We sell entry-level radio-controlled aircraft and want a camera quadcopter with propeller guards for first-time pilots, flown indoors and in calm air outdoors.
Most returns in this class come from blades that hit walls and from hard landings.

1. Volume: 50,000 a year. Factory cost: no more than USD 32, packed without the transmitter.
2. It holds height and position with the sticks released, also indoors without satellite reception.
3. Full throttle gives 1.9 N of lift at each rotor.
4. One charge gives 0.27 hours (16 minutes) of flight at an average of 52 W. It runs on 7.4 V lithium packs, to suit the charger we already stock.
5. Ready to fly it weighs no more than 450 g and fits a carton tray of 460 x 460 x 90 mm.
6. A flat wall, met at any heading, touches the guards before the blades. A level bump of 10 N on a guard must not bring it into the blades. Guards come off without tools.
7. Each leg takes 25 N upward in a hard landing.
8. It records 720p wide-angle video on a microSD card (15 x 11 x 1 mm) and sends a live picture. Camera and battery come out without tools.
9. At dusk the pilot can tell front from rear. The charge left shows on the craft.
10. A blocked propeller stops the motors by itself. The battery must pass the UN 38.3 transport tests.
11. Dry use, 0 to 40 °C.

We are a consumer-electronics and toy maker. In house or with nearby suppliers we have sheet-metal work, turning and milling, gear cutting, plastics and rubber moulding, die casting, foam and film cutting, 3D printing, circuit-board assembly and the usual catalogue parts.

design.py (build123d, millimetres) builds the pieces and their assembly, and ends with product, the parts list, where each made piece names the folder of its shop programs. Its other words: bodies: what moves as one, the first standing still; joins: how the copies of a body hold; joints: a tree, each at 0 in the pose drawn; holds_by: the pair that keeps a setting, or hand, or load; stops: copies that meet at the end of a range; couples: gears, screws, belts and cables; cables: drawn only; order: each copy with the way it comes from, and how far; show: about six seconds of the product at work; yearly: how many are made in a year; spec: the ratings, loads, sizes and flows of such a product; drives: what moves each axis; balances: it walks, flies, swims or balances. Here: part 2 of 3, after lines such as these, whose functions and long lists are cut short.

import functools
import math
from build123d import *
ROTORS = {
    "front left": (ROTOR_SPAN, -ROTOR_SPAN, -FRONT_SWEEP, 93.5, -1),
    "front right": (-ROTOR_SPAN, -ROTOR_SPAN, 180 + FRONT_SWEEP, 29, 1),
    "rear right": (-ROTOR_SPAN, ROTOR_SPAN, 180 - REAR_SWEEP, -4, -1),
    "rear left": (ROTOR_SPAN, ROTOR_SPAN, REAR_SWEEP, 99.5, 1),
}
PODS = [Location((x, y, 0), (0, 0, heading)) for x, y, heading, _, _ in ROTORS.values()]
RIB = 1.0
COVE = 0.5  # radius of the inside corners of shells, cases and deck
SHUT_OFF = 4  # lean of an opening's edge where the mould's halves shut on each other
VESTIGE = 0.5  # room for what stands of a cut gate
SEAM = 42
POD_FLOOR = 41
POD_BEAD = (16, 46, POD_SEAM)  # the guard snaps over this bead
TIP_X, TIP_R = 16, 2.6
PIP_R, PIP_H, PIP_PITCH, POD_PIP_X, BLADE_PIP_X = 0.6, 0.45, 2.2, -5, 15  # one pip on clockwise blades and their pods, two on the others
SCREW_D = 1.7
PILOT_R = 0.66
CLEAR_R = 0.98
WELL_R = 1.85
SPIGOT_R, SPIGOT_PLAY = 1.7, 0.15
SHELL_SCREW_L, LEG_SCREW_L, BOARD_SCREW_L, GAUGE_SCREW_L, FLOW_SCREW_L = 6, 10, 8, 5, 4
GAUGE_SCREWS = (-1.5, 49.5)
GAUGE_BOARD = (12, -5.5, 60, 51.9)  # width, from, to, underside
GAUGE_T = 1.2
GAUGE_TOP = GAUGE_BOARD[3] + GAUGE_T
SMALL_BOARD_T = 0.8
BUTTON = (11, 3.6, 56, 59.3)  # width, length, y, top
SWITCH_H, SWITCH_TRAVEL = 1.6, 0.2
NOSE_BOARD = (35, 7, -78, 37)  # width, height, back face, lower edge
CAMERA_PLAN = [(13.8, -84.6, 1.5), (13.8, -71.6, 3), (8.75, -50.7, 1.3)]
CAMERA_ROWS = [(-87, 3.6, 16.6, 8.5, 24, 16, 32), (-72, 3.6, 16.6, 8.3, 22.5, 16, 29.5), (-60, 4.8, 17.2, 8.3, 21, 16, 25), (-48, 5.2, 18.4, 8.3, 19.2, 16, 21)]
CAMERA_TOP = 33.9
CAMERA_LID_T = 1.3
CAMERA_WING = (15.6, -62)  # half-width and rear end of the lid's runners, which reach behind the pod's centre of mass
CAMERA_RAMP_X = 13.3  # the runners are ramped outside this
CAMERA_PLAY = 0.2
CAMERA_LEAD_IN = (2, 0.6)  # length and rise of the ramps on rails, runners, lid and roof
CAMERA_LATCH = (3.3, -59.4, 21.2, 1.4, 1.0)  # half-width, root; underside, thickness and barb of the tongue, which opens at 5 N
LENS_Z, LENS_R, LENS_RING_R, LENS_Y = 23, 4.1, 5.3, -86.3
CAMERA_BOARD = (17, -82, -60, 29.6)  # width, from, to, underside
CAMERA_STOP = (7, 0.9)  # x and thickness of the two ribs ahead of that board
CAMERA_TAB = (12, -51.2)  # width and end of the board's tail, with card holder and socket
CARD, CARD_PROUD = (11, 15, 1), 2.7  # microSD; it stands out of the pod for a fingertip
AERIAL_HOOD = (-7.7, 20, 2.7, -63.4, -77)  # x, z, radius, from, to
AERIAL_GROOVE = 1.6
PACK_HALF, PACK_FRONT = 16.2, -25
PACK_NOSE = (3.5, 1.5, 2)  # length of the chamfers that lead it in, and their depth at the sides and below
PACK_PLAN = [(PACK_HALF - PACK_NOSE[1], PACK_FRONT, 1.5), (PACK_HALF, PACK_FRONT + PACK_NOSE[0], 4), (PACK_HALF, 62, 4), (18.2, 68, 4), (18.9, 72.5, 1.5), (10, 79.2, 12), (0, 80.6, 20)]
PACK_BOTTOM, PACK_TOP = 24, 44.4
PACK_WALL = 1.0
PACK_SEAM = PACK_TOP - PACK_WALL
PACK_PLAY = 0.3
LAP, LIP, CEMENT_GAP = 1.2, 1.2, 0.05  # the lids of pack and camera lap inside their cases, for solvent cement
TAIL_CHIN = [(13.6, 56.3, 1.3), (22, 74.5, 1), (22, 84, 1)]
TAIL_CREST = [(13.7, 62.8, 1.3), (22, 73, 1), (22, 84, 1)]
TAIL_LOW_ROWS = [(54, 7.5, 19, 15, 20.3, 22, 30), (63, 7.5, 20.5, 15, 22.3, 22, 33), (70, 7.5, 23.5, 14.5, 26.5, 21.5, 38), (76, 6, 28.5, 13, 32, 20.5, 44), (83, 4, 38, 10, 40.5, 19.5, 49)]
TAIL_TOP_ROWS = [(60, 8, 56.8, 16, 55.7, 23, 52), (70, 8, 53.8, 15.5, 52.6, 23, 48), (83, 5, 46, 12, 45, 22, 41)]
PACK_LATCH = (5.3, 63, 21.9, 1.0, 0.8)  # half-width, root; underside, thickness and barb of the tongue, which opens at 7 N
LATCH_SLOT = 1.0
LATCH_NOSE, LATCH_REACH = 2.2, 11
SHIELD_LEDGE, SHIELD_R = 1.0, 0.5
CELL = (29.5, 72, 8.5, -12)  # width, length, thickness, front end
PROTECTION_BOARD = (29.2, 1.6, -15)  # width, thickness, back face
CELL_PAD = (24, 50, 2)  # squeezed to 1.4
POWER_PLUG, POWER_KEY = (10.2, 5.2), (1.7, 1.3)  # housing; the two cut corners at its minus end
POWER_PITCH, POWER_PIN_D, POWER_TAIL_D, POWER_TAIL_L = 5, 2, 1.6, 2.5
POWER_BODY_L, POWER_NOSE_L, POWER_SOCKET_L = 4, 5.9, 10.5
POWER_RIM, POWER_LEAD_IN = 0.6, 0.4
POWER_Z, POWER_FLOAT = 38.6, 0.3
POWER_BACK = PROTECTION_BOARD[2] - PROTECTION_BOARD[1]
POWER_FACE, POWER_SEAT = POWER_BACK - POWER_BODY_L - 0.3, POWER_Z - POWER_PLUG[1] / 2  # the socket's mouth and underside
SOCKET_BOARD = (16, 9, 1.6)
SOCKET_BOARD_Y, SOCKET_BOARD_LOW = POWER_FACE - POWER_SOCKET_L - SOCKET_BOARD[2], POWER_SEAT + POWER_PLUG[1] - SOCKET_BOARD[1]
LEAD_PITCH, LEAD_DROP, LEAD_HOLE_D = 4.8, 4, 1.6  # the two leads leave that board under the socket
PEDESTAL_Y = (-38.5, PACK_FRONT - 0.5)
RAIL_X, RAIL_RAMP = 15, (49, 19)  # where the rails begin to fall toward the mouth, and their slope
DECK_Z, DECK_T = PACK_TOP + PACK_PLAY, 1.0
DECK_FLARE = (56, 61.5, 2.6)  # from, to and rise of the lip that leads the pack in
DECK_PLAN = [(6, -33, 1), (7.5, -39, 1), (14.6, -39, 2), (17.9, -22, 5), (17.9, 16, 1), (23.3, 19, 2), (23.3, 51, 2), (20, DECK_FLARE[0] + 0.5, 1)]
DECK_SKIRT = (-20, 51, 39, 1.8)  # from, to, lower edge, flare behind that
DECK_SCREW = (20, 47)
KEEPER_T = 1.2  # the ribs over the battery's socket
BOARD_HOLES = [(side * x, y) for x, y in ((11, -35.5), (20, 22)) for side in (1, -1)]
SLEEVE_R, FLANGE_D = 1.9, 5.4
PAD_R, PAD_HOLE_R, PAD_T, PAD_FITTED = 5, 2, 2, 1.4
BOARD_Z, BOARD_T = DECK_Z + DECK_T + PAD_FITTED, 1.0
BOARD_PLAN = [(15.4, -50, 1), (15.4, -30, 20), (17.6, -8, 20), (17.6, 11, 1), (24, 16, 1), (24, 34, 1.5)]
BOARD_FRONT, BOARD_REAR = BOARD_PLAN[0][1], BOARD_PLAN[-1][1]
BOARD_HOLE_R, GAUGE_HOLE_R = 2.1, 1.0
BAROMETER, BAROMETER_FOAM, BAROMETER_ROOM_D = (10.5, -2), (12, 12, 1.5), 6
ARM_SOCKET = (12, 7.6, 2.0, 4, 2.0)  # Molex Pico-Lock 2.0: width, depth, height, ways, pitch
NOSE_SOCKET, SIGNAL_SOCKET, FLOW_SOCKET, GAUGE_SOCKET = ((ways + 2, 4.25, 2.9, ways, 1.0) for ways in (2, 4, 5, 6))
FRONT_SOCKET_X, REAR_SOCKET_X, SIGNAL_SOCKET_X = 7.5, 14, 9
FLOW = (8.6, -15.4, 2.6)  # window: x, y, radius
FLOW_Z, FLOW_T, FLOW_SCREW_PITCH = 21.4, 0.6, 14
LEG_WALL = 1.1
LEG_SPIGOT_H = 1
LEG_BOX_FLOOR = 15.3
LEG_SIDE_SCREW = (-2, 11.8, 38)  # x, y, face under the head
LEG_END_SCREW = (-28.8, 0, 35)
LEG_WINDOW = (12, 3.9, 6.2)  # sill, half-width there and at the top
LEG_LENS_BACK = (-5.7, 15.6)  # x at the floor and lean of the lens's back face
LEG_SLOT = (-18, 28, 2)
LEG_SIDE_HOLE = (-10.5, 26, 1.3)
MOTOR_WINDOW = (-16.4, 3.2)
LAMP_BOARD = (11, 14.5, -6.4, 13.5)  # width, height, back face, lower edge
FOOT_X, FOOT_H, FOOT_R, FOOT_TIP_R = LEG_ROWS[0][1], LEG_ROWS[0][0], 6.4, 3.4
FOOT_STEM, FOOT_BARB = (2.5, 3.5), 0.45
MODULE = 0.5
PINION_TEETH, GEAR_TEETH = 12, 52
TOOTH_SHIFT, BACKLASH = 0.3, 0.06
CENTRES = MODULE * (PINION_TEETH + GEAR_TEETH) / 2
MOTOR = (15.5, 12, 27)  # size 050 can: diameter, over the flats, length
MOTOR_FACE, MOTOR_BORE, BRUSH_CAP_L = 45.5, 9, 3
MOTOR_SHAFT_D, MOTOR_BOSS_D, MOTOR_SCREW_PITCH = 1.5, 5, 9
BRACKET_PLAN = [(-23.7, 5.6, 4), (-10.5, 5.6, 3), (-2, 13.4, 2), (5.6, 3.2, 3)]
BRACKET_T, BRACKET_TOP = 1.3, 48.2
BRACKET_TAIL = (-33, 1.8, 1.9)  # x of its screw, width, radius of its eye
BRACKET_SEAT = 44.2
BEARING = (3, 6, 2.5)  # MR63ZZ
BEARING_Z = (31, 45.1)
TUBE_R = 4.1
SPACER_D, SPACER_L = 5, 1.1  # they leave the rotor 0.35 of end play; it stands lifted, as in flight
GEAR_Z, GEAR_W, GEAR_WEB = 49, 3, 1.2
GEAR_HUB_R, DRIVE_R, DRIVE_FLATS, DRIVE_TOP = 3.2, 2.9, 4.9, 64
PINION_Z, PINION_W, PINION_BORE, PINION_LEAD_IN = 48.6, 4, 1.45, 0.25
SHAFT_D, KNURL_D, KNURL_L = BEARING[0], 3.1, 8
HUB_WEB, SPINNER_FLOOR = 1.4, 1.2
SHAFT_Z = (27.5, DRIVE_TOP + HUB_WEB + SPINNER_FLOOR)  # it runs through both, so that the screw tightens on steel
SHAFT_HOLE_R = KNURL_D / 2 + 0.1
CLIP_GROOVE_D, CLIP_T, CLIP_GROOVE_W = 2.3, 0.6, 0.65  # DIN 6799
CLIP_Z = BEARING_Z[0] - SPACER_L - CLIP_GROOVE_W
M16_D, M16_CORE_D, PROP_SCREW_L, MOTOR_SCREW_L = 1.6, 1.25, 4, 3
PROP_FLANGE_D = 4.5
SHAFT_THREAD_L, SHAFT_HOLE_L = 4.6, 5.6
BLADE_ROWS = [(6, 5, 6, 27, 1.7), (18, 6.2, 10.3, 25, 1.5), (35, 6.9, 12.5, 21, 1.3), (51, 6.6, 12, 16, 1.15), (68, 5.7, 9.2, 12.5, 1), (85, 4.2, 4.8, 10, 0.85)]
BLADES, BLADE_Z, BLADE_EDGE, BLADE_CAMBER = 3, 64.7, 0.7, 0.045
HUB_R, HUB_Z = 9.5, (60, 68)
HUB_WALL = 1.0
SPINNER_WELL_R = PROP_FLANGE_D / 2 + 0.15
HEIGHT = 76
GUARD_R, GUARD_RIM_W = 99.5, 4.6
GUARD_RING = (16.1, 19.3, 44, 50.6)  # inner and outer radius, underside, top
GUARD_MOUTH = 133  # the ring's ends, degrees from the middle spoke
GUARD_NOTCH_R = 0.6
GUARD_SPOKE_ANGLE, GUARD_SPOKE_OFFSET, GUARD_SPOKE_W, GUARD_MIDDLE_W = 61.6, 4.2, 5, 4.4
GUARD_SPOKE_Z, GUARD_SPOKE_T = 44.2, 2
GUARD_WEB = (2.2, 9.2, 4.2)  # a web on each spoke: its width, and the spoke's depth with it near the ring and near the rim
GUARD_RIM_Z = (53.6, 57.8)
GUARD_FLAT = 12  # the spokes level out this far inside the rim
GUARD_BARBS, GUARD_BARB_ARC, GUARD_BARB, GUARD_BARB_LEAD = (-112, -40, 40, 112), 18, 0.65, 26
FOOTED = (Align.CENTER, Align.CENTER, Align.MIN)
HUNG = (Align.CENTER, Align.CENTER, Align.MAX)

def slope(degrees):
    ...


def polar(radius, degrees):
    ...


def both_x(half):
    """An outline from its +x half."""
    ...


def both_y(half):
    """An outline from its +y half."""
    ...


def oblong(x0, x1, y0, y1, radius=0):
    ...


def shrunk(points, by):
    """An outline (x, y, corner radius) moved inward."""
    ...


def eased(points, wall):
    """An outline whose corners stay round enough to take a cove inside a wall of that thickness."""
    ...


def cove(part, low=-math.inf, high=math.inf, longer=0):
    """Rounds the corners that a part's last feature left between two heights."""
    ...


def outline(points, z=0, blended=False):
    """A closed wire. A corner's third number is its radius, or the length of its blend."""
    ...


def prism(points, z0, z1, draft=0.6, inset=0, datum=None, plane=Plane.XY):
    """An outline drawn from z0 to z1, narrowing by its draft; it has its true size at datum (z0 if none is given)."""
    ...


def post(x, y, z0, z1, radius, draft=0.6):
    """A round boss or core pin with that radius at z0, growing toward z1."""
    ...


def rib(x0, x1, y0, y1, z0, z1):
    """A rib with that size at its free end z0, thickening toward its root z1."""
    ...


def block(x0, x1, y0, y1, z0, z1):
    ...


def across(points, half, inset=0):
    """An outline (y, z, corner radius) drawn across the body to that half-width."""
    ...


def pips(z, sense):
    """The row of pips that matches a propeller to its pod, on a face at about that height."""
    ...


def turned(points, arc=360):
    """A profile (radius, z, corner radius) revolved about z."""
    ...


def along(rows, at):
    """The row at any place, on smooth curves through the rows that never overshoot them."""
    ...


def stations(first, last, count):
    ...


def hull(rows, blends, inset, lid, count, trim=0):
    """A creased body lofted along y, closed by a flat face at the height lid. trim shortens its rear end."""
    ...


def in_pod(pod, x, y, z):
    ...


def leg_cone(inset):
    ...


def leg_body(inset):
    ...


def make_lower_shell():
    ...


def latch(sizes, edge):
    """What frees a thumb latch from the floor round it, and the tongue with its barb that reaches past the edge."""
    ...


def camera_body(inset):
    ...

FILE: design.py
def aerial_hood(inset, past=0):
    x, z, radius, rear, front = AERIAL_HOOD
    r = radius - inset
    return prism([(x - r, z - r, r - 0.1), (x + r, z - r, r - 0.1), (x + r + 0.2, z + 8, 0), (x - r - 0.2, z + 8, 0)], -rear - past, -front - inset, 0, plane=Plane.XZ)


def camera_notches(reach=1):
    """The rear wall opens over the latch for the plug, and wider at the top for the memory card."""
    half, _, tongue, thick, _ = CAMERA_LATCH
    edge, wide = CAMERA_PLAN[-1][1], CAMERA_TAB[0] / 2 + 0.3
    return [prism(oblong(-w, w, edge - 2.5, edge + reach), z, CAMERA_TOP + 1, -SHUT_OFF) for w, z in ((half + LATCH_SLOT + 0.08, tongue + thick), (wide, CAMERA_BOARD[3] - 0.5))]


def make_camera_pod():
    half, root, _, thick, _ = CAMERA_LATCH
    front, edge = CAMERA_PLAN[0][1], CAMERA_PLAN[-1][1]
    _, board_front, board_rear, board_z = CAMERA_BOARD
    stop_x, stop_t = CAMERA_STOP
    slots, catch = latch(CAMERA_LATCH, edge)
    with BuildPart() as room:
        add(camera_body(PACK_WALL))
        add(aerial_hood(PACK_WALL, AERIAL_GROOVE))
        # The floor is thicker under the latch and round its root
        add(block(-half - 0.5, half + 0.5, root - 6, edge, 12, 23.5).cut(camera_body(thick)), mode=Mode.SUBTRACT)
        # Ledges under the camera board
        add([rib(side * 5.5, side * 15, y - RIB / 2, y + RIB / 2, board_z, 15) for side, y in ((1, board_front + 2), (-1, board_front + 2), (1, board_rear - 1), (-1, board_rear - 1))], mode=Mode.SUBTRACT)
        # Two ribs on the front wall stop that board, and take the push on its card and plug
        add([rib(x - stop_t / 2, x + stop_t / 2, front, board_front - CAMERA_PLAY, board_z + 2 * SMALL_BOARD_T, 15) for x in (stop_x, -stop_x)], mode=Mode.SUBTRACT)
    with BuildPart() as pod:
        add(camera_body(0))
        add(aerial_hood(0))
        with BuildSketch(Plane.XZ.offset(-front - 0.6)):
            with Locations((0, LENS_Z)):
                Circle(LENS_RING_R)
        extrude(amount=front + 0.6 - LENS_Y, taper=2)
        add(room.part, mode=Mode.SUBTRACT)
        with BuildSketch(Plane.XZ.offset(-front - 2)):
            with Locations((0, LENS_Z)):
                Circle(LENS_R)
        extrude(amount=5, mode=Mode.SUBTRACT)
        add([*slots, *camera_notches()], mode=Mode.SUBTRACT)
        add(catch)
        # Studs for the thumb
        add([post(1.8 * i, y, along(CAMERA_ROWS, y)[2] - 0.35, along(CAMERA_ROWS, y)[2] + 0.3, 0.35, 25) for i in (-1.5, -0.5, 0.5, 1.5) for y in (-55.5 - 1.6 * k for k in range(6))])
    return pod.part


def make_camera_lid():
    wing, wing_end = CAMERA_WING
    (_, front, _), (wide, knee, _), (narrow, rear, _) = CAMERA_PLAN
    width, board_front, board_rear, board_z = CAMERA_BOARD
    long, rise = CAMERA_LEAD_IN
    top = CAMERA_TOP + CAMERA_LID_T
    waist = wide + (narrow - wide) * (wing_end - knee) / (rear - knee)
    plan = both_x([(wing, front, 0.5), (wing, wing_end, 1), (waist, wing_end, 0), CAMERA_PLAN[-1]])
    ramp = [(wing_end - 2 * long, CAMERA_TOP - rise, 0), (wing_end + long / 2, CAMERA_TOP - rise, 0), (wing_end + long / 2, CAMERA_TOP + 1.5 * rise, 0)]
    lip = prism(eased(both_x(CAMERA_PLAN), PACK_WALL), CAMERA_TOP + 0.2, CAMERA_TOP - LAP, 1, PACK_WALL + CEMENT_GAP, CAMERA_TOP)
    with BuildPart() as lid:
        add(prism(plan, CAMERA_TOP, top, 0))
        # Ramps under the runners' ends and on the rear edge
        add([Pos(side * wing, 0, 0) * across(ramp, wing - CAMERA_RAMP_X) for side in (1, -1)], mode=Mode.SUBTRACT)
        add(across([(rear - 2 * long, top + rise, 0), (rear + long / 2, top + rise, 0), (rear + long / 2, top - 1.5 * rise, 0)], wing), mode=Mode.SUBTRACT)
        # A lip laps inside the pod's walls; pegs and stepped ribs hold the camera board
        add(lip.cut(prism(both_x(CAMERA_PLAN), CAMERA_TOP + 1, CAMERA_TOP - 2, 0, PACK_WALL + LIP), block(-20, 20, rear - 4, rear, 30, 40)))
        add([post(side * (width / 2 - 1.3), board_front + 2, board_z + SMALL_BOARD_T, CAMERA_TOP + 0.2, 0.9) for side in (1, -1)])
        add([rib(side * 7.6, side * 9.2, board_rear + start, board_rear + 1.5, z, CAMERA_TOP + 0.2) for side in (1, -1) for start, z in ((-2, board_z + SMALL_BOARD_T), (0.2, board_z))])
    return lid.part


def make_camera_module():
    """Lens and sensor under a recorder board, whose push-push card holder and socket face the open rear."""
    width, front, rear, z = CAMERA_BOARD
    tab, end = CAMERA_TAB
    with BuildPart() as camera:
        add(block(-width / 2, width / 2, front, rear, z, z + SMALL_BOARD_T))
        add([block(-tab / 2, tab / 2, end - 14, end, z, z + SMALL_BOARD_T + 1.8), CAMERA_SOCKET_AT * make_socket(SIGNAL_SOCKET)])
        add(CARD_AT * block(0.02 - CARD[0] / 2, CARD[0] / 2 - 0.02, 0, CARD[1], 0.02, CARD[2] - 0.02), mode=Mode.SUBTRACT)
        add(block(-3.5, 3.5, rear - 11, rear - 4, z - 1, z))
        add(block(-4, 4, LENS_Y + 9, LENS_Y + 12, LENS_Z - 2, z))
        with BuildSketch(Plane.XZ.offset(-LENS_Y - 11)):
            with Locations((0, LENS_Z)):
                Circle(LENS_R - 0.1)
        extrude(amount=10.8)
        with BuildSketch(Plane.XZ.offset(-LENS_Y)):
            with Locations((0, LENS_Z)):
                Circle(2.8)
        extrude(amount=-1, taper=45, mode=Mode.SUBTRACT)
    return camera.part


def make_memory_card():
    with BuildPart() as card:
        add(block(-CARD[0] / 2, CARD[0] / 2, 0, CARD[1], 0, CARD[2]))
    return card.part


def pack_walls(side, inset):
    return prism(eased(both_x(PACK_PLAN), inset), PACK_SEAM - side * bool(inset), PACK_SEAM + 27 * side, 0.55, inset, PACK_SEAM)


def tray_body(inset):
    long, _, deep = PACK_NOSE
    side = [(PACK_FRONT - long, PACK_BOTTOM + 2 * deep, 0), (PACK_FRONT + long, PACK_BOTTOM, 3 * inset), (66, PACK_BOTTOM, 0), (66, 52, 0), (PACK_FRONT - long, 52, 0)]
    walls = pack_walls(-1, inset)

    def walled(floor, sides):
        with BuildPart() as part:
            add(floor)
            add(sides, mode=Mode.INTERSECT)
            if inset == PACK_WALL:
                cove(part, high=PACK_SEAM)
        return part.part

    chin = walled(hull(TAIL_LOW_ROWS, (3, 3), inset, 56, 9), prism(eased(both_x(TAIL_CHIN), inset), 54, 15, 0.55, inset, 20) & walls)
    return walled(across(side, 20, inset), walls).cut(block(-30, 30, 63, 70, 15, 50)).fuse(chin)


def lid_crown(inset):
    """The part of the lid that rises to close the canopy's tail."""
    with BuildPart() as crown:
        add(hull(TAIL_TOP_ROWS, (2, 3), inset, 34, 7))
        add(prism(eased(both_x(TAIL_CREST), inset), 36, 60, 0.55, inset, PACK_TOP) & pack_walls(1, inset), mode=Mode.INTERSECT)
        if inset == PACK_WALL:
            cove(crown, low=PACK_TOP)
    return crown.part


def latch_well(grow=0, radius=0):
    """The outline of the well in which the pack's latch moves."""
    half, root = PACK_LATCH[0] + LATCH_SLOT + 0.1 + grow, PACK_LATCH[1]
    return oblong(-half, half, TAIL_CHIN[0][1] - LATCH_REACH - 0.8 - grow, root + 0.4 + grow, radius)


def latch_window():
    """The way for the mould's core down to the tongue, and the rebate for the shield that closes it."""
    return [prism(latch_well(), PACK_LATCH[2] + PACK_LATCH[3], PACK_BOTTOM + 3, -0.55), prism(latch_well(SHIELD_LEDGE), PACK_BOTTOM, PACK_BOTTOM + 3, -0.55)]


def tray_notches():
    """The mouth that the socket enters, and two vents in the tail."""
    half = POWER_PLUG[0] / 2 + 3 * POWER_FLOAT
    vents = [prism(oblong(side * 7.3, side * 9.7, 76.6, 81), 37, PACK_TOP, -SHUT_OFF, datum=40) for side in (1, -1)]
    return [prism(oblong(-half, half, PACK_FRONT - 1, PACK_FRONT + 2), POWER_SEAT - 3 * POWER_FLOAT, PACK_TOP, -SHUT_OFF), *vents]


def make_battery_tray():
    half = PACK_LATCH[0]
    width, thick, back = PROTECTION_BOARD
    slots, catch = latch(PACK_LATCH, TAIL_CHIN[0][1])
    floor = lambda y: along(TAIL_LOW_ROWS, y)[2]
    crescent = prism(both_x([(3, 69.4, 8), (6.8, 67.4, 0.3), (6.8, 68.6, 0.3), (3, 70.6, 8)]), floor(69) - 1.3, floor(72), -2)
    ledge = latch_well(SHIELD_LEDGE + PACK_WALL)
    with BuildPart() as room:
        add(tray_body(PACK_WALL))
        # A wall round the latch's well
        add(prism(ledge, PACK_BOTTOM + PACK_WALL, 15, 0).cut(prism(latch_well(-0.05), 10, 30, 0)), mode=Mode.SUBTRACT)
        # The protection board stands between ribs, which take the plug's push and pull past the cells
        add([rib(*sorted((side * (width / 2 - 1.6), side * PACK_HALF)), y, y + RIB, PACK_SEAM - LAP - 1, PACK_BOTTOM) for side in (1, -1) for y in (back + 0.17, back - thick - 0.17 - RIB)], mode=Mode.SUBTRACT)
    with BuildPart() as tray:
        add(tray_body(0))
        # Cove where the chin hangs from the floor
        fillet(tray.edges().filter_by(Plane.XY).filter_by_position(Axis.Z, PACK_BOTTOM - 0.1, PACK_BOTTOM + 0.1).filter_by_position(Axis.Y, 55, 60), COVE)
        add(prism(ledge, PACK_BOTTOM + 0.5, PACK_BOTTOM - 0.9, 0))
        # Finger grip and the ribs on the latch
        add([crescent, rib(-0.5, 0.5, 70, 74, floor(69) - 0.6, floor(76))])
        add([prism(oblong(-half + 0.5, half - 0.5, y - 0.3, y + 0.3), floor(y) - 0.4, floor(y) + 0.4, -20) for y in (57.5, 59, 60.5, 62)])
        add(room.part, mode=Mode.SUBTRACT)
        add([*slots, *latch_window()], mode=Mode.SUBTRACT)
        add(catch)
        cove(tray, high=PACK_LATCH[2] + 0.1, longer=3)
        add(tray_notches(), mode=Mode.SUBTRACT)
    return tray.part


def make_latch_shield():
    """It closes the floor between the latch and the cells, and stops the tongue 1.1 up."""
    with BuildPart() as shield:
        with BuildSketch():
            add(Face(outline(latch_well(SHIELD_LEDGE - CEMENT_GAP, SHIELD_R))))
        extrude(amount=PACK_WALL, dir=(0, 0, 1))
    return shield.part


def make_battery_lid():
    back, end = PROTECTION_BOARD[2], CELL[3] + CELL[1]
    plan = both_x(PACK_PLAN)
    lip = prism(eased(plan, PACK_WALL), PACK_SEAM + 0.2, PACK_SEAM - LAP, 1, PACK_WALL + CEMENT_GAP, PACK_SEAM)
    with BuildPart() as inside:
        add(prism(eased(plan, PACK_WALL + LIP), PACK_SEAM, SEAM, 0, PACK_WALL + LIP))
        fillet(inside.edges().group_by(Axis.Z)[-1], COVE)
    with BuildPart() as lid:
        add(pack_walls(1, 0) & block(-30, 30, PACK_FRONT - 1, 90, SEAM, PACK_TOP))
        add(lid_crown(0))
        add(lid_crown(PACK_WALL), mode=Mode.SUBTRACT)
        # A lip laps inside the tray's walls; ribs stand behind the protection board's top edge and behind the cells
        add(lip.cut(inside.part, block(-30, 30, end + 2, 90, SEAM, PACK_TOP)))
        add([rib(-6, 6, back + 0.1, back + 0.1 + RIB, PACK_SEAM - 3, PACK_SEAM + 0.5), rib(-8, 8, end + 0.8, end + 0.8 + RIB, PACK_SEAM - 5.5, PACK_SEAM + 0.5)])
        cove(lid, longer=3)
    return lid.part


def make_pouch_cell():
    width, length, thick, front = CELL
    tab = front - PROTECTION_BOARD[2]
    with BuildPart() as cell:
        with Locations((0, length / 2, 0)):
            Box(width, length, thick, align=FOOTED)
        fillet(cell.edges().filter_by(Axis.Y), 1.5)
        with Locations([(side * 9.5, -tab / 2, thick / 2) for side in (1, -1)]):
            Box(6, tab, 0.3)
    return cell.part


def make_cell_pad():
    with BuildPart() as pad:
        with BuildSketch():
            RectangleRounded(CELL_PAD[0], CELL_PAD[1], 2)
        extrude(amount=CELL_PAD[2])
    return pad.part


def make_protection_board():
    width, thick, back = PROTECTION_BOARD
    with BuildPart() as board:
        add(block(-width / 2, width / 2, back - thick, back, PACK_BOTTOM + PACK_WALL, PACK_SEAM - LAP - 0.4))
        add([block(x - 2.5, x + 2.5, back - thick - 1, back - thick, 27, 33) for x in (-9, -3, 3, 9)])
        add(block(-1, 1, back, back + 1, 29.8, 31.8))  # thermistor
        with BuildSketch(Plane.XZ.offset(-back)):
            with Locations((-POWER_PITCH / 2, POWER_Z), (POWER_PITCH / 2, POWER_Z)):
                Circle(POWER_TAIL_D / 2 + 0.1)
        extrude(amount=thick, mode=Mode.SUBTRACT)
    return board.part


def power_section(inset, z):
    """The XT30's keyed outline."""
    (width, high), (long, deep) = POWER_PLUG, POWER_KEY
    return outline(shrunk(both_y([(-width / 2, high / 2, 0), (width / 2 - long, high / 2, 0), (width / 2, high / 2 - deep, 0)]), inset), z)


def power_body(*rows):
    """A solid through rows (height, inset) of that outline."""
    return Solid.make_loft([power_section(inset, z) for z, inset in rows], ruled=True)


def make_battery_plug():
    """XT30UPB female half, standing on its board's face."""
    tip = POWER_BODY_L + POWER_NOSE_L
    with BuildPart() as plug:
        add(power_body((0, 0), (POWER_BODY_L, 0)))
        add(power_body((POWER_BODY_L, POWER_RIM), (tip - 2 * POWER_LEAD_IN, POWER_RIM), (tip, POWER_RIM + POWER_LEAD_IN)))
        with GridLocations(POWER_PITCH, 0, 2, 1):
            Cylinder(POWER_TAIL_D / 2, POWER_TAIL_L, align=HUNG)
        add([post(side * POWER_PITCH / 2, 0, POWER_BODY_L, tip + 1, POWER_PIN_D / 2, 0) for side in (1, -1)], mode=Mode.SUBTRACT)
    return plug.part


def make_battery_socket():
    """XT30UPB male half, standing on its board's face."""
    mouth, rim = POWER_SOCKET_L, POWER_RIM - 0.05
    floor = mouth - POWER_NOSE_L
    with BuildPart() as socket:
        add(power_body((0, 0), (mouth, 0)))
        add(power_body((floor, rim), (mouth - 2 * POWER_LEAD_IN, rim), (mouth, rim + 0.1 - POWER_LEAD_IN)), mode=Mode.SUBTRACT)
        with GridLocations(POWER_PITCH, 0, 2, 1):
            Cylinder(POWER_TAIL_D / 2, POWER_TAIL_L, align=HUNG)
            Cylinder(POWER_PIN_D / 2, mouth - 1.2, align=FOOTED)
        chamfer(socket.edges().filter_by(GeomType.CIRCLE).group_by(Axis.Z)[-1], POWER_LEAD_IN)
    return socket.part


def make_socket_board():
    """It carries the battery's socket, whose middle is its origin, and the two leads to the main board."""
    width, high, thick = SOCKET_BOARD
    with BuildPart() as board:
        with BuildSketch():
            with Locations((0, (POWER_PLUG[1] - high) / 2)):
                RectangleRounded(width, high, 0.5)
            with GridLocations(POWER_PITCH, 0, 2, 1):
                Circle(POWER_TAIL_D / 2 + 0.1, mode=Mode.SUBTRACT)
            with Locations([(side * LEAD_PITCH / 2, -LEAD_DROP) for side in (1, -1)]):
                Circle(LEAD_HOLE_D / 2, mode=Mode.SUBTRACT)
        extrude(amount=thick)
    return board.part


def deck_flare(low, high, past=0):
    """The side view of the deck's turned-up tail, between two heights over its underside."""
    start, end, rise = DECK_FLARE
    lift = rise * (1 + past / (end - start))
    return [(start, DECK_Z + low, 0), (end + past, DECK_Z + lift + low, 0), (end + past, DECK_Z + lift + high, 0), (start, DECK_Z + high, 0)]

def make_deck():
    """Roof and side guides of the battery tunnel, flared at its mouth, and deck of the main board."""
    start, end, edge, flare = DECK_SKIRT
    inner, mouth = PACK_HALF + PACK_PLAY + 0.05, DECK_FLARE[0]
    skirt = [(inner, start), (inner, end), (inner + flare, mouth), (inner + flare + RIB, mouth), (inner + RIB, end), (inner + RIB, start)]
    with BuildPart() as deck:
        add(block(-30, 30, -45, 60, DECK_Z, DECK_Z + DECK_T))
        add([prism([(side * x, y, 0) for x, y in skirt], edge, DECK_Z + 0.2, -0.55) for side in (1, -1)])
        cove(deck, longer=3)
        # Two ribs keep the battery's socket and its board down
        add([rib(side * 3 - KEEPER_T / 2, side * 3 + KEEPER_T / 2, SOCKET_BOARD_Y + 0.3, PEDESTAL_Y[1], POWER_SEAT + POWER_PLUG[1] + POWER_FLOAT, DECK_Z + 0.2) for side in (1, -1)])
        cove(deck, longer=3)
        add(prism(both_x(DECK_PLAN), edge - 1, DECK_Z + 2, 1, datum=DECK_Z), mode=Mode.INTERSECT)
        add(block(-RAIL_X, RAIL_X, mouth, mouth + 1, DECK_Z - 1, DECK_Z + 2), mode=Mode.SUBTRACT)
        add(across(deck_flare(0, DECK_T), RAIL_X))
        # The board's screws tighten on these sleeves, and the pads press the board up against their flanges
        add([post(x, y, BOARD_Z + BOARD_T, DECK_Z + 0.5, SLEEVE_R) for x, y in BOARD_HOLES])
        with BuildSketch(Plane.XY.offset(DECK_Z - 0.5)):
            with Locations(*BOARD_HOLES, DECK_SCREW, (-DECK_SCREW[0], DECK_SCREW[1])):
                Circle(CLEAR_R)
            with Locations([(side * 7.5, y) for side in (1, -1) for y in (-11, 9, 29)]):
                RectangleRounded(11, 17, 2)
        extrude(amount=5, mode=Mode.SUBTRACT)
    return deck.part


def make_board_pad():
    with BuildPart() as pad:
        with BuildSketch():
            Circle(PAD_R)
            Circle(PAD_HOLE_R, mode=Mode.SUBTRACT)
        extrude(amount=PAD_T)
    return pad.part


def make_barometer_ring():
    """Foam tape, sticky on both faces, round the barometer. It stands higher than the sensor, whose port stays open."""
    with BuildPart() as ring:
        with BuildSketch():
            RectangleRounded(*BAROMETER_FOAM[:2], 1)
            Circle(BAROMETER_ROOM_D / 2, mode=Mode.SUBTRACT)
        extrude(amount=BAROMETER_FOAM[2])
    return ring.part


def make_barometer_foam():
    """Bare open-cell foam on that ring lets the air through, and keeps draught and light out."""
    with BuildPart() as foam:
        with BuildSketch():
            RectangleRounded(*BAROMETER_FOAM[:2], 1)
        extrude(amount=BAROMETER_FOAM[2])
    return foam.part


def make_main_board():
    with BuildPart() as board:
        with BuildSketch():
            add(Face(outline(both_x(BOARD_PLAN))))
            with Locations(BOARD_HOLES):
                Circle(BOARD_HOLE_R, mode=Mode.SUBTRACT)
        extrude(amount=BOARD_T, dir=(0, 0, 1))
    return board.part


def make_gauge_board():
    width, start, end, _ = GAUGE_BOARD
    with BuildPart() as board:
        with BuildSketch():
            with Locations((0, (start + end) / 2)):
                RectangleRounded(width, end - start, 1)
            with Locations([(0, y) for y in GAUGE_SCREWS]):
                Circle(GAUGE_HOLE_R, mode=Mode.SUBTRACT)
        extrude(amount=GAUGE_T)
    return board.part


def make_lamp_board():
    with BuildPart() as board:
        with BuildSketch():
            RectangleRounded(*LAMP_BOARD[:2], 0.5)
        extrude(amount=SMALL_BOARD_T)
    return board.part


def make_nose_board():
    with BuildPart() as board:
        with BuildSketch():
            RectangleRounded(*NOSE_BOARD[:2], 0.5)
        extrude(amount=SMALL_BOARD_T)
    return board.part


def make_socket(size):
    """A side-entry socket. Its mouth lies at y = 0 and faces -y; a rib keys the plug."""
    width, depth, high = size[:3]
    with BuildPart() as socket:
        add(block(-width / 2, width / 2, 0, depth, 0, high))
        add(block(-width / 2 + 0.7, width / 2 - 0.7, 0, depth - 1.5, 0.3, high - 0.3), mode=Mode.SUBTRACT)
        add(block(width / 2 - 1.2, width / 2, 0, depth, 0, 0.8))
    return socket.part


def make_plug(size):
    width, depth, high = size[:3]
    with BuildPart() as plug:
        add(block(-width / 2 + 0.68, width / 2 - 0.68, 0, depth - 1.5, 0.28, high - 0.28))
        add(block(width / 2 - 1.2, width / 2, 0, depth, 0, 0.8), mode=Mode.SUBTRACT)
        add(block(-width / 2 + 0.3, width / 2 - 0.3, -2, 0, 0.1, high))
    return plug.part


def make_switch_body():
    with BuildPart() as body:
        Box(3, 2.5, 1.2, align=FOOTED)
        with Locations((0, 0, 0.7 - SWITCH_TRAVEL)):
            Cylinder(0.77, 1, align=FOOTED, mode=Mode.SUBTRACT)
    return body.part


def make_switch_plunger():
    with BuildPart() as plunger:
        with Locations((0, 0, 0.7)):
            Cylinder(0.75, SWITCH_H - 0.7, align=FOOTED)
    return plunger.part


def make_flow_module():
    """An optical flow sensor that looks down through the belly."""
    with BuildPart() as module:
        with BuildSketch():
            RectangleRounded(10.5, FLOW_SCREW_PITCH + 5, 1.5)
            with GridLocations(0, FLOW_SCREW_PITCH, 1, 2):
                Circle(CLEAR_R, mode=Mode.SUBTRACT)
        extrude(amount=FLOW_T)
        Box(6, 6, 1.8, align=HUNG)
        Cylinder(FLOW[2] - 0.15, 4.2, align=HUNG)
        with Locations((0, 0, FLOW_T)):
            Box(5, 5, 0.9, align=FOOTED)
    return module.part


def leg_window(grow):
    sill, low, high = LEG_WINDOW
    return prism(both_x([(low + grow, sill - grow, 1.5 + grow), (high + grow, POD_FLOOR + 1, 0)]), FOOT_X + 2, 20, 0, plane=Plane.YZ)


def leg_ears():
    x, y, z = LEG_SIDE_SCREW
    end_x, _, end_z = LEG_END_SCREW
    return [(x, y, z), (x, -y, z), (end_x, 0, end_z)]


def leg_side_pins():
    x, z, radius = LEG_SIDE_HOLE
    return [Solid.make_cylinder(radius, 30, Plane((x, side * 6.15, z), z_dir=(0, side, 0))) for side in (1, -1)]


def leg_slot():
    x, z, width = LEG_SLOT
    return rib(x - width / 2, x + width / 2, -10, 10, z, POD_FLOOR + 1)


def make_leg():
    width, _, back, low = LAMP_BOARD
    x, y, z = LEG_SIDE_SCREW
    end_x, _, end_z = LEG_END_SCREW
    window_x, window_r = MOTOR_WINDOW
    with BuildPart() as room:
        add(leg_body(LEG_WALL))
        # Grooves for the lamp board, socket for the foot
        add([rib(back - 1.2, back + SMALL_BOARD_T + 1.2, side * (width / 2 - 1), side * 11, low + 8, 7).cut(rib(back - 0.1, back + SMALL_BOARD_T + 0.1, -width / 2 - 0.2, width / 2 + 0.2, low, 30)) for side in (1, -1)], mode=Mode.SUBTRACT)
        add(post(FOOT_X, 0, FOOT_H + FOOT_STEM[1], 7, FOOT_STEM[0] + 1), mode=Mode.SUBTRACT)
    with BuildPart() as leg:
        add(leg_body(0))
        add([prism(oblong(x - 2.3, x + 2.3, side * (y - 4), side * (y + 2.1), 2), z, POD_FLOOR + 1, -1) for side in (1, -1)])
        add(prism(oblong(end_x - 2.1, end_x + 4.5, -2.1, 2.1, 1.9), end_z, POD_FLOOR + 1, -1))
        add(room.part, mode=Mode.SUBTRACT)
        add([block(-40, 20, -20, 20, POD_FLOOR, 50), leg_window(0)], mode=Mode.SUBTRACT)
        # Two spigots locate it under the pod
        add([post(x, side * y, POD_FLOOR + LEG_SPIGOT_H, POD_FLOOR, SPIGOT_R - 0.15, 8) for side in (1, -1)])
        add([post(*ear[:2], 30, POD_FLOOR + 2, CLEAR_R, 0) for ear in leg_ears()] + [post(*ear, 20, WELL_R - 0.15) for ear in leg_ears()], mode=Mode.SUBTRACT)
        add(post(FOOT_X, 0, 6, 13, FOOT_STEM[0], 0), mode=Mode.SUBTRACT)
        add([leg_slot(), *leg_side_pins()], mode=Mode.SUBTRACT)
        # Window and vents under the motor
        with BuildSketch(Plane.XY.offset(LEG_BOX_FLOOR - 1)):
            with Locations((window_x, 0)):
                Circle(window_r)
            with Locations((-19.3, 4), (-19.3, -4)):
                Circle(1.05)
            with Locations((-21.4, 0), (-24.2, 0)):
                SlotOverall(3, 1.8, rotation=90)
        extrude(amount=LEG_WALL + 1.2, mode=Mode.SUBTRACT)
    return leg.part


def behind_leg_lens(shift=0):
    x, lean = LEG_LENS_BACK
    return prism([(-40, -10, 0), *((x + shift + z * slope(lean), z, 0) for z in (-10, 70)), (-40, 70, 0)], -40, 40, 0, plane=Plane.XZ)


def make_leg_lens():
    with BuildPart() as lens:
        add(leg_cone(LEG_WALL + 0.03) & leg_window(0.9))
        add(leg_cone(0) & leg_window(-0.15))
        add([leg_cone(LEG_WALL + 1.25), behind_leg_lens(), block(-40, 20, -20, 20, POD_FLOOR - 0.1, 50)], mode=Mode.SUBTRACT)
    return lens.part


def make_foot():
    stem_r, stem_l = FOOT_STEM
    neck = FOOT_H + stem_l + 0.1
    top = neck + 1.7
    with BuildPart() as foot:
        add(turned([(0, 0, 0), (FOOT_TIP_R - 0.3, 0, 1.8), (FOOT_TIP_R + 0.6, 4.6, 2), (FOOT_R - 0.1, FOOT_H - 1.2, 0.6), (FOOT_R, FOOT_H, 0), (stem_r + 0.1, FOOT_H, 0), (stem_r + 0.06, neck, 0), (stem_r + FOOT_BARB, neck, 0), (stem_r + FOOT_BARB - 0.02, neck + 0.4, 0), (stem_r - 0.2, top, 0), (0, top, 0)]))
        add(post(0, 0, 3, top + 1, 1.2, 1), mode=Mode.SUBTRACT)
    return foot.part


def make_motor_bracket():
    """One rimmed plate holds the motor and the rotor's bearings at their centre distance. It is screwed down at two posts and at its tail."""
    x, y, _ = LEG_SIDE_SCREW
    _, outside, width = BEARING
    low, high = BEARING_Z
    tail_x, tail_w, eye_r = BRACKET_TAIL
    with BuildPart() as bracket:
        add(prism(both_y(BRACKET_PLAN), MOTOR_FACE, BRACKET_TOP, 0))
        add(prism(both_y(BRACKET_PLAN), MOTOR_FACE + BRACKET_T, BRACKET_TOP + 1, -1, 1.15), mode=Mode.SUBTRACT)
        add([block(tail_x, BRACKET_PLAN[0][0] + 0.5, -tail_w / 2, tail_w / 2, MOTOR_FACE, BRACKET_TOP), post(tail_x, 0, MOTOR_FACE, BRACKET_TOP, eye_r, 0)])
        add(post(0, 0, low, high + width, TUBE_R - 0.1))
        add([post(x, side * y, BRACKET_SEAT, BRACKET_TOP, 1.8) for side in (1, -1)])
        # The long rib ends over the lamp board and keeps it in its grooves
        add([rib(-7.3, -3.4, -0.6, 0.6, LAMP_BOARD[3] + LAMP_BOARD[1] + 0.3, MOTOR_FACE + 0.2), rib(x - 0.5, x + 0.5, -7.4, 7.4, POD_FLOOR + 1.5, MOTOR_FACE + 0.2)])
        add([post(0, 0, low + width, high + 1, 2.4, 0.5), post(0, 0, low - 1, low + width, outside / 2 - 0.02, 0), post(0, 0, high, high + width + 1, outside / 2 - 0.02, 0)], mode=Mode.SUBTRACT)
        chamfer([e for e in bracket.edges().filter_by(GeomType.CIRCLE) if abs(e.radius - outside / 2) < 0.05 and not low + 1 < e.center().Z < high + 1], 0.2)
        with BuildSketch(Plane.XY.offset(BRACKET_SEAT - 1)):
            with Locations((-CENTRES, 0)):
                Circle(MOTOR_BOSS_D / 2 + 0.03)
                with GridLocations(MOTOR_SCREW_PITCH, 0, 2, 1):
                    Circle(0.9)
            with Locations((x, y), (x, -y)):
                Circle(PILOT_R)
            with Locations((tail_x, 0)):
                Circle(CLEAR_R)
        extrude(amount=7, mode=Mode.SUBTRACT)
    return bracket.part


def make_motor_can():
    """Size 050 brushed motor: can and magnets. Its face lies on z = 0."""
    across, flats, length = MOTOR
    with BuildPart() as can:
        with BuildSketch():
            Circle(across / 2)
            Rectangle(across + 1, flats, mode=Mode.INTERSECT)
        extrude(amount=BRUSH_CAP_L - length)
        Cylinder(MOTOR_BOSS_D / 2, 1.3, align=FOOTED)
        with Locations((0, 0, -3)):
            Cylinder(MOTOR_BORE / 2, length, align=HUNG, mode=Mode.SUBTRACT)
        Cylinder(MOTOR_SHAFT_D / 2 + 0.02, length, mode=Mode.SUBTRACT)
        with GridLocations(MOTOR_SCREW_PITCH, 0, 2, 1):
            Cylinder(M16_D / 2, 2.5, align=HUNG, mode=Mode.SUBTRACT)
    return can.part


def make_brush_cap():
    """The motor's end, with its brushes and two terminals; a pip marks the plus one. The rear bush is open, so that an anvil backs the shaft while the pinion is pressed on."""
    end = -MOTOR[2]
    with BuildPart() as cap:
        with Locations((0, 0, end)):
            Cylinder(MOTOR_BORE / 2 + 1, BRUSH_CAP_L, align=FOOTED)
        with Locations((0, 0, end + 2)):
            Cylinder(MOTOR_BORE / 2, BRUSH_CAP_L, align=FOOTED, mode=Mode.SUBTRACT)
        with Locations((0, 0, end)):
            Cylinder(MOTOR_SHAFT_D / 2 + 0.02, BRUSH_CAP_L, align=FOOTED, mode=Mode.SUBTRACT)
        with Locations([(side * 4.2, side * 1.6, end) for side in (1, -1)]):
            Box(0.3, 1.4, 1.7, align=HUNG)
        with Locations((4.2, -0.8, end)):
            Cylinder(0.5, 0.3, align=HUNG)
    return cap.part


def make_motor_armature():
    """Shaft with a knurled end, three-slot core and commutator."""
    length = MOTOR[2]
    with BuildPart() as armature:
        with BuildSketch(Plane.XY.offset(-5)):
            Circle(4.3)
            with PolarLocations(3.8, 3):
                Rectangle(3, 1, mode=Mode.SUBTRACT)
        extrude(amount=-13)
        with Locations((0, 0, -3.05)):
            Cylinder(1.6, length - 5.1, align=HUNG)
        with Locations((0, 0, -length)):
            Cylinder(MOTOR_SHAFT_D / 2, length + PINION_Z + PINION_W - MOTOR_FACE, align=FOOTED)
    return armature.part


def toothed(teeth, shift):
    """An involute outline with a tooth on +x."""
    pitch, pressure = MODULE * teeth / 2, math.radians(20)
    base, tip, root = pitch * math.cos(pressure), pitch + MODULE * (1 + shift), pitch - MODULE * (1.25 - shift)
    roll = lambda r: math.tan(a := math.acos(min(base / r, 1))) - a
    half = lambda r: math.degrees((MODULE * (math.pi / 2 + 2 * shift * math.tan(pressure)) - BACKLASH) / (2 * pitch) + roll(pitch) - roll(r))
    radii, edges = stations(root, tip, 5), []
    for k in range(teeth):
        middle, following = 360 * k / teeth, 360 * (k + 1) / teeth
        up, down = ([Vector(polar(r, middle + way * half(r))) for r in radii] for way in (-1, 1))
        edges += [Edge.make_spline(up), Edge.make_three_point_arc(up[-1], polar(tip, middle), down[-1]), Edge.make_spline(down[::-1]), Edge.make_three_point_arc(down[0], polar(root, (middle + following) / 2), polar(root, following - half(root)))]
    return Face(Wire(edges))


def make_pinion():
    with BuildPart() as pinion:
        extrude(toothed(PINION_TEETH, TOOTH_SHIFT), PINION_W)
        Cylinder(PINION_BORE / 2, PINION_W, align=FOOTED, mode=Mode.SUBTRACT)
        chamfer(pinion.edges().filter_by(GeomType.CIRCLE).group_by(Axis.Z)[0].sort_by(SortBy.RADIUS)[0], PINION_LEAD_IN)
    return pinion.part


def make_main_gear():
    """Its long hub ends in two flats that drive the propeller."""
    rim = MODULE * GEAR_TEETH / 2 - 2.1
    shoulder, top = HUB_Z[0] - VESTIGE - 0.2 - GEAR_Z, DRIVE_TOP - GEAR_Z
    with BuildPart() as gear:
        extrude(toothed(GEAR_TEETH, -TOOTH_SHIFT), GEAR_W)
        add(post(0, 0, GEAR_WEB, GEAR_W + 1, rim, 2), mode=Mode.SUBTRACT)
        add(post(0, 0, shoulder, 0.5, GEAR_HUB_R))
        with BuildSketch(Plane.XY.offset(shoulder)):
            Circle(DRIVE_R)
            Rectangle(2 * DRIVE_R + 1, DRIVE_FLATS, mode=Mode.INTERSECT)
        extrude(amount=top - shoulder, taper=0.55)
        with PolarLocations(7.2, 5):
            Cylinder(2.4, 3 * GEAR_W, mode=Mode.SUBTRACT)
        add([post(0, 0, top - KNURL_L - 0.5, -1, SHAFT_D / 2 + 0.02), post(0, 0, 1, top + 1, SHAFT_D / 2, 0)], mode=Mode.SUBTRACT)
    return gear.part


def make_rotor_shaft():
    """Ground under the bearings, knurled under the gear, grooved for a DIN 6799 clip and tapped M1.6."""
    length = SHAFT_Z[1] - SHAFT_Z[0]
    with BuildPart() as shaft:
        Cylinder(SHAFT_D / 2, length, align=FOOTED)
        with Locations((0, 0, length)):
            Cylinder(KNURL_D / 2, SHAFT_Z[1] - DRIVE_TOP + KNURL_L, align=HUNG)
        chamfer([shaft.edges().filter_by(GeomType.CIRCLE).sort_by(Axis.Z)[k] for k in (0, -1)], 0.3)
        with BuildSketch(Plane.XY.offset(CLIP_Z - SHAFT_Z[0])):
            Circle(SHAFT_D)
            Circle(CLIP_GROOVE_D / 2, mode=Mode.SUBTRACT)
        extrude(amount=CLIP_GROOVE_W, mode=Mode.SUBTRACT)
        with Locations((0, 0, length)):
            Cylinder(M16_D / 2, SHAFT_THREAD_L, align=HUNG, mode=Mode.SUBTRACT)
            Cylinder(M16_CORE_D / 2, SHAFT_HOLE_L, align=HUNG, mode=Mode.SUBTRACT)
    return shaft.part


def make_spacer():
    with BuildPart() as spacer:
        with BuildSketch():
            Circle(SPACER_D / 2)
            Circle(SHAFT_D / 2 + 0.1, mode=Mode.SUBTRACT)
        extrude(amount=SPACER_L)
    return spacer.part


def make_e_clip():
    with BuildPart() as clip:
        with BuildSketch():
            Circle(3)
            Circle(CLIP_GROOVE_D / 2, mode=Mode.SUBTRACT)
            Polygon((0, 0.97), (0, -0.97), (1, -0.97), (3.2, -1.5), (3.2, 1.5), (1, 0.97), align=None, mode=Mode.SUBTRACT)
        extrude(amount=CLIP_T)
    return clip.part


def make_bearing_outer():
    _, outside, width = BEARING
    with BuildPart() as ring:
        add(turned([(2.08, 0.2, 0), (2.6, 0.2, 0), (2.6, 0, 0), (outside / 2, 0, 0.1), (outside / 2, width, 0.1), (2.6, width, 0), (2.6, width - 0.2, 0), (2.08, width - 0.2, 0)]))
    return ring.part


def make_bearing_inner():
    bore, _, width = BEARING
    with BuildPart() as ring:
        with BuildSketch():
            Circle(2.05)
            Circle(bore / 2, mode=Mode.SUBTRACT)
        extrude(amount=width)
    return ring.part


def camber_line(radius, sense, past=0):
    """Points from a blade's leading to its trailing edge, each with the blade's thickness there."""
    _, lead, trail, pitch, thick = along(BLADE_ROWS, radius)
    chord, out = lead + trail, []
    for t in stations(-past / chord, 1 + past / chord, 7):
        y = lead - t * chord
        fullness = math.sin(math.pi * min(max(t, 0), 1) ** 0.75)
        out.append((Vector(radius, sense * y, BLADE_Z + (y + (trail - lead) / 2) * slope(pitch) + BLADE_CAMBER * chord * (4 * t * (1 - t) - 0.6)), BLADE_EDGE + (thick - BLADE_EDGE) * fullness))
    return out


def propeller(sense):
    low, high = HUB_Z
    seat = DRIVE_TOP
    sections = []
    for radius in stations(BLADE_ROWS[0][0], BLADE_ROWS[-1][0], 9):
        top, bottom = ([p + Vector(0, 0, way * t / 2) for p, t in camber_line(radius, sense)] for way in (1, -1))
        sections.append(Wire([Edge.make_spline(top, parameters=list(range(7))), Edge.make_line(top[-1], bottom[-1]), Edge.make_spline(bottom[::-1], parameters=list(range(7))), Edge.make_line(bottom[0], top[0])]))
    back = [(p.Y * sense, p.Z + t / 2) for p, t in reversed(camber_line(BLADE_PIP_X, sense))]
    blade = Solid.make_loft(sections).fuse(*(Pos(BLADE_PIP_X, 0, 0) * pip for pip in pips(along(back, 0)[1], sense)))
    with BuildPart() as rotor:
        add(turned([(0, low, 0), (HUB_R - 0.05, low, 0.3), (HUB_R, BLADE_Z, 0), (HUB_R - 0.04, high, 0), (0, high, 0)]).rotate(Axis.Z, 60))
        add([blade.rotate(Axis.Z, 360 * k / BLADES) for k in range(BLADES)])
        add([post(0, 0, seat, low - 2, HUB_R - HUB_WALL - 0.05), post(0, 0, seat + HUB_WEB, high + 2, HUB_R - HUB_WALL - 0.05, 0)], mode=Mode.SUBTRACT)
        add(post(0, 0, low, seat + 0.2, DRIVE_R + 1.1))
        with BuildSketch(Plane.XY.offset(low - 0.3)):
            Circle(DRIVE_R + 0.05)
            Rectangle(2 * DRIVE_R + 1, DRIVE_FLATS + 0.1, mode=Mode.INTERSECT)
        extrude(amount=seat - low + 0.3, taper=0.55, mode=Mode.SUBTRACT)
        add(post(0, 0, low, high, SHAFT_HOLE_R, 0), mode=Mode.SUBTRACT)
    return rotor.part


def make_clockwise_propeller():
    return propeller(-1)


def make_anticlockwise_propeller():
    return propeller(1)


def make_spinner():
    """A dome whose skirt centres it in the hub. The flange of the propeller's screw, in a well in its crown, keeps both on the shaft."""
    rim, skirt = HUB_Z[1] + 0.2, HUB_R - HUB_WALL - 0.15
    edge, seat, well = rim - 2, DRIVE_TOP + HUB_WEB, SPINNER_WELL_R
    crown, root = (well + 0.12, HEIGHT), (well + 1.2, HEIGHT - 1.45)
    with BuildPart() as spinner:
        with BuildSketch(Plane.XZ):
            with BuildLine():
                Spline((HUB_R - 0.05, rim), (6.6, HEIGHT - 2.2), crown, tangents=[(-0.08, 1), (-1, 0.12)])
                Polyline(crown, (well, seat + SPINNER_FLOOR), (SHAFT_HOLE_R, seat + SPINNER_FLOOR), (SHAFT_HOLE_R, seat), (well + 1.05, seat), root)
                Spline(root, (5.8, HEIGHT - 3), (skirt - 1, rim), tangents=[(1, -0.35), (0.05, -1)])
                Polyline((skirt - 1, rim), (skirt - 0.95, edge), (skirt - 0.2, edge), (skirt, edge + 0.3), (skirt, rim), (HUB_R - 0.05, rim))
            make_face()
        revolve(axis=Axis.Z)
    return spinner.part


def guard_level(radius):
    """The underside of the spokes, which climb from the ring to the rim."""
    return GUARD_SPOKE_Z + (GUARD_RIM_Z[0] - GUARD_SPOKE_Z) * min(max((radius - GUARD_RING[1]) / (GUARD_R - GUARD_FLAT - GUARD_RING[1]), 0), 1)


def guard_sector(profile, middle, arc):
    return turned(profile, arc).rotate(Axis.Z, middle - arc / 2)


def make_guard():
    """The spokes are inverted tees, deepest near the ring, so that a bump doesn't lift them into the blades."""
    inner, outer, low, high = GUARD_RING
    _, bead_low, bead_high = POD_BEAD
    rim_low, rim_high = GUARD_RIM_Z
    edge = lambda offset, length: Vector(polar(length, GUARD_SPOKE_ANGLE)) + Vector(polar(offset, GUARD_SPOKE_ANGLE + 90))
    flank, lining = GUARD_SPOKE_OFFSET + GUARD_SPOKE_W / 2, GUARD_SPOKE_OFFSET - GUARD_SPOKE_W / 2
    flip = lambda p: Vector(p.X, -p.Y)
    with BuildSketch() as fan:
        Circle(GUARD_R)
        Polygon(flip(edge(flank, 0)), flip(edge(flank, 250)), edge(flank, 250), edge(flank, 0), align=None, mode=Mode.INTERSECT)
        fillet(fan.vertices().group_by(Axis.X)[-1], 8)
    with BuildSketch() as window:
        Circle(GUARD_R - GUARD_RIM_W)
        Polygon((0, GUARD_MIDDLE_W / 2 + 0.3), (250, GUARD_MIDDLE_W / 2 - 0.6), edge(lining, 250), edge(lining, 3), align=None, mode=Mode.INTERSECT)
        Circle(outer + 0.3, mode=Mode.SUBTRACT)
        fillet(window.vertices().filter_by(lambda v: math.hypot(v.X, v.Y) > 50), 8)
        fillet(window.vertices().filter_by(lambda v: math.hypot(v.X, v.Y) < 50), 2.5)
    knee = GUARD_R - GUARD_FLAT
    section = [(outer - 1.5, GUARD_SPOKE_Z, 0), (outer, GUARD_SPOKE_Z, 0), (knee, rim_low, 0), (GUARD_R + 1, rim_low, 0), (GUARD_R + 1, rim_high - 2.2, 0), (GUARD_R - 1.8, rim_high, 1), (GUARD_R - GUARD_RIM_W - 1, rim_high, 3), (knee - 3, guard_level(knee - 3) + GUARD_SPOKE_T, 10), (outer + 7, guard_level(outer + 7) + GUARD_SPOKE_T, 6), (outer, high - 0.7, 0), (outer - 1.5, high - 0.7, 0)]
    web_w, root_t, tip_t = GUARD_WEB
    ridge = [(outer - 1, GUARD_SPOKE_Z + 1, 0), (knee, rim_low + 1, 0), (knee + 8, rim_low + 1, 0), (knee + 8, rim_high - 0.1, 0), (knee - 6, guard_level(knee - 6) + tip_t, 20), (outer + 4, guard_level(outer + 4) + root_t, 5), (outer - 1, high - 0.1, 0)]
    web = prism(oblong(10, GUARD_R, -web_w / 2, web_w / 2), rim_high + 1, low, -1, datum=high + 3)
    webs = [web & turned(ridge).rotate(Axis.Z, 180), *((Rot(0, 0, side * GUARD_SPOKE_ANGLE) * Pos(0, side * GUARD_SPOKE_OFFSET, 0) * web) & turned(ridge).rotate(Axis.Z, 180) for side in (1, -1))]
    with BuildPart() as guard:
        extrude(fan.sketch.moved(Pos(0, 0, low)), 15, dir=(0, 0, 1), taper=1.5)
        opening = extrude(window.sketch.moved(Pos(0, 0, rim_high + 1)), 15, dir=(0, 0, -1), taper=1.5, mode=Mode.PRIVATE)
        add([opening, opening.mirror(Plane.XZ)], mode=Mode.SUBTRACT)
        add(turned(section).rotate(Axis.Z, 180), mode=Mode.INTERSECT)
        add(webs)
        # The open ring: its lip rests on the pod's bead, and four barbs snap under it
        add(turned([(inner + 0.05, low, 0), (outer, low, 0), (outer - 0.15, high, 0.6), (inner - 0.6, high, 0), (inner - 0.6, bead_high, 0), (inner, bead_high, 0)], 2 * GUARD_MOUTH).rotate(Axis.Z, -GUARD_MOUTH))
        gap = [(inner - 1, low - 1, 0), (inner + 0.08, low - 1, 0), (inner + 0.2, high + 1, 0), (inner - 1, high + 1, 0)]
        add([guard_sector(gap, a, GUARD_BARB_ARC + 4) for a in GUARD_BARBS], mode=Mode.SUBTRACT)
        barb = [(inner + 0.3, low, 0), (inner + 0.3, bead_low - 0.2, 0), (inner - GUARD_BARB, bead_low - 0.2, 0), (inner - GUARD_BARB, low + GUARD_BARB / slope(GUARD_BARB_LEAD), 0), (inner, low, 0)]
        add([guard_sector(barb, a, GUARD_BARB_ARC) for a in GUARD_BARBS])
        add([post(*polar((inner + outer) / 2, side * GUARD_MOUTH), low - 1, high + 1, GUARD_NOTCH_R) for side in (1, -1)], mode=Mode.SUBTRACT)
        add(post(TIP_X + 0.9, 0, high - 0.4, low + 0.4, 3.6, 1) & block(inner + 0.6, 30, -9, 9, 40, 60))
        add(post(TIP_X, 0, high + 1, low - 1, TIP_R + 0.2), mode=Mode.SUBTRACT)
    return guard.part


def make_screw(diameter, length, pointed=True):
    """A pan-head screw with a cross recess."""
    head = 1.4 if pointed else 1.3
    tip = [(0.15, -length, 0), (diameter / 2, 0.8 * diameter - length, 0)] if pointed else [(0.6, -length, 0), (diameter / 2, 0.2 - length, 0)]
    with BuildPart() as screw:
        add(turned([(0, -length, 0), *tip, (diameter / 2, 0, 0), (1.6, 0, 0), (1.6, 0.7, 0), (1.1, head, 0), (0, head, 0)]))
        with BuildSketch(Plane.XY.offset(head)):
            Rectangle(1.7, 0.4)
            Rectangle(0.4, 1.7)
        extrude(amount=-0.7, mode=Mode.SUBTRACT)
    return screw.part


def make_board_screw():
    with BuildPart() as screw:
        add(make_screw(SCREW_D, BOARD_SCREW_L))
        Cylinder(FLANGE_D / 2, 0.45, align=FOOTED)
    return screw.part


def make_propeller_screw():
    with BuildPart() as screw:
        add(make_screw(M16_D, PROP_SCREW_L, False))
        Cylinder(PROP_FLANGE_D / 2, 0.4, align=FOOTED)
    return screw.part


def upside_down(x, y, z):
    return Location((x, y, z), (180, 0, 0))


def pinion_angle(heading, blade):
    """The pinion's angle at which it meshes with the gear of a rotor standing at that blade angle."""
    return heading + 180 / PINION_TEETH + (heading + 180 - blade) * GEAR_TEETH / PINION_TEETH


SPINS = [Location((x, y, 0), (0, 0, blade)) for x, y, _, blade, _ in ROTORS.values()]
MOTOR_SPINS = [Location(in_pod(pod, -CENTRES, 0, 0), (0, 0, pinion_angle(heading, blade))) for pod, (_, _, heading, blade, _) in zip(PODS, ROTORS.values())]
# The motors of the anticlockwise rotors are turned half round, so that the red lead meets their other terminal.
MOTOR_SEATS = [pod * Location((-CENTRES, 0, MOTOR_FACE), (0, 0, 90 + 90 * rotor[4])) for pod, rotor in zip(PODS, ROTORS.values())]
SOCKET_Y = (BOARD_FRONT + 0.7, BOARD_REAR - 0.7)
ARM_SOCKETS = [Location((math.copysign(FRONT_SOCKET_X if y < 0 else REAR_SOCKET_X, x), SOCKET_Y[y > 0], BOARD_Z + BOARD_T), (0, 0, 180 * (y > 0))) for x, y, *_ in ROTORS.values()]
SIGNAL_SOCKET_AT, NOSE_SOCKET_AT, FLOW_SOCKET_AT = (Location((k * SIGNAL_SOCKET_X, SOCKET_Y[0], BOARD_Z), (0, 180, 0)) for k in (-1, 0, 1))
GAUGE_SOCKET_AT = Location((0, SOCKET_Y[1], BOARD_Z + BOARD_T), (0, 0, 180))
CAMERA_SOCKET_AT = Location((0, CAMERA_TAB[1], CAMERA_BOARD[3]), (180, 0, 0))
CARD_AT = Location((0, CAMERA_TAB[1] + CARD_PROUD - CARD[1], CAMERA_BOARD[3] + 1.2))
LAMP_BOARD_AT = Plane((LAMP_BOARD[2], 0, LAMP_BOARD[3] + LAMP_BOARD[1] / 2), x_dir=(0, 1, 0), z_dir=(1, 0, 0)).location
NOSE_BOARD_AT = Plane((0, NOSE_BOARD[2], NOSE_BOARD[3] + NOSE_BOARD[1] / 2), x_dir=(1, 0, 0), z_dir=(0, -1, 0)).location
SOCKET_BOARD_AT = Plane((0, SOCKET_BOARD_Y, POWER_Z), x_dir=(1, 0, 0), z_dir=(0, 1, 0)).location * Rot(0, 0, 180)
SOCKET_AT = Plane((0, POWER_FACE - POWER_SOCKET_L, POWER_Z), x_dir=(1, 0, 0), z_dir=(0, 1, 0)).location
PLUG_AT = Plane((0, POWER_BACK, POWER_Z), x_dir=(1, 0, 0), z_dir=(0, -1, 0)).location
SWITCH_AT = (0, BUTTON[2], GAUGE_TOP)
CELL_Z = [PACK_BOTTOM + PACK_WALL + k * CELL[2] for k in range(3)]

if __name__ == "__main__":
    leg, leg_lens, lamp_board, foot, guard = make_leg(), make_leg_lens(), make_lamp_board(), make_foot(), make_guard()
    bracket, can, armature, pinion, gear = make_motor_bracket(), make_motor_can(), make_motor_armature(), make_pinion(), make_main_gear()
    shaft, spacer, clip, outer_ring, inner_ring = make_rotor_shaft(), make_spacer(), make_e_clip(), make_bearing_outer(), make_bearing_inner()
    clockwise, anticlockwise, spinner = make_clockwise_propeller(), make_anticlockwise_propeller(), make_spinner()
    cell, pad, brush_cap = make_pouch_cell(), make_board_pad(), make_brush_cap()
    arm_socket, arm_plug, signal_plug = make_socket(ARM_SOCKET), make_plug(ARM_SOCKET), make_plug(SIGNAL_SOCKET)
    shell_screw, leg_screw, board_screw = make_screw(SCREW_D, SHELL_SCREW_L), make_screw(SCREW_D, LEG_SCREW_L), make_board_screw()
    gauge_screw, flow_screw = make_screw(SCREW_D, GAUGE_SCREW_L), make_screw(SCREW_D, FLOW_SCREW_L)
    motor_screw, propeller_screw = make_screw(M16_D, MOTOR_SCREW_L, False), make_propeller_screw()
    assembly = Compound(children=[
        Location() * make_lower_shell(),  # Lower shell-1
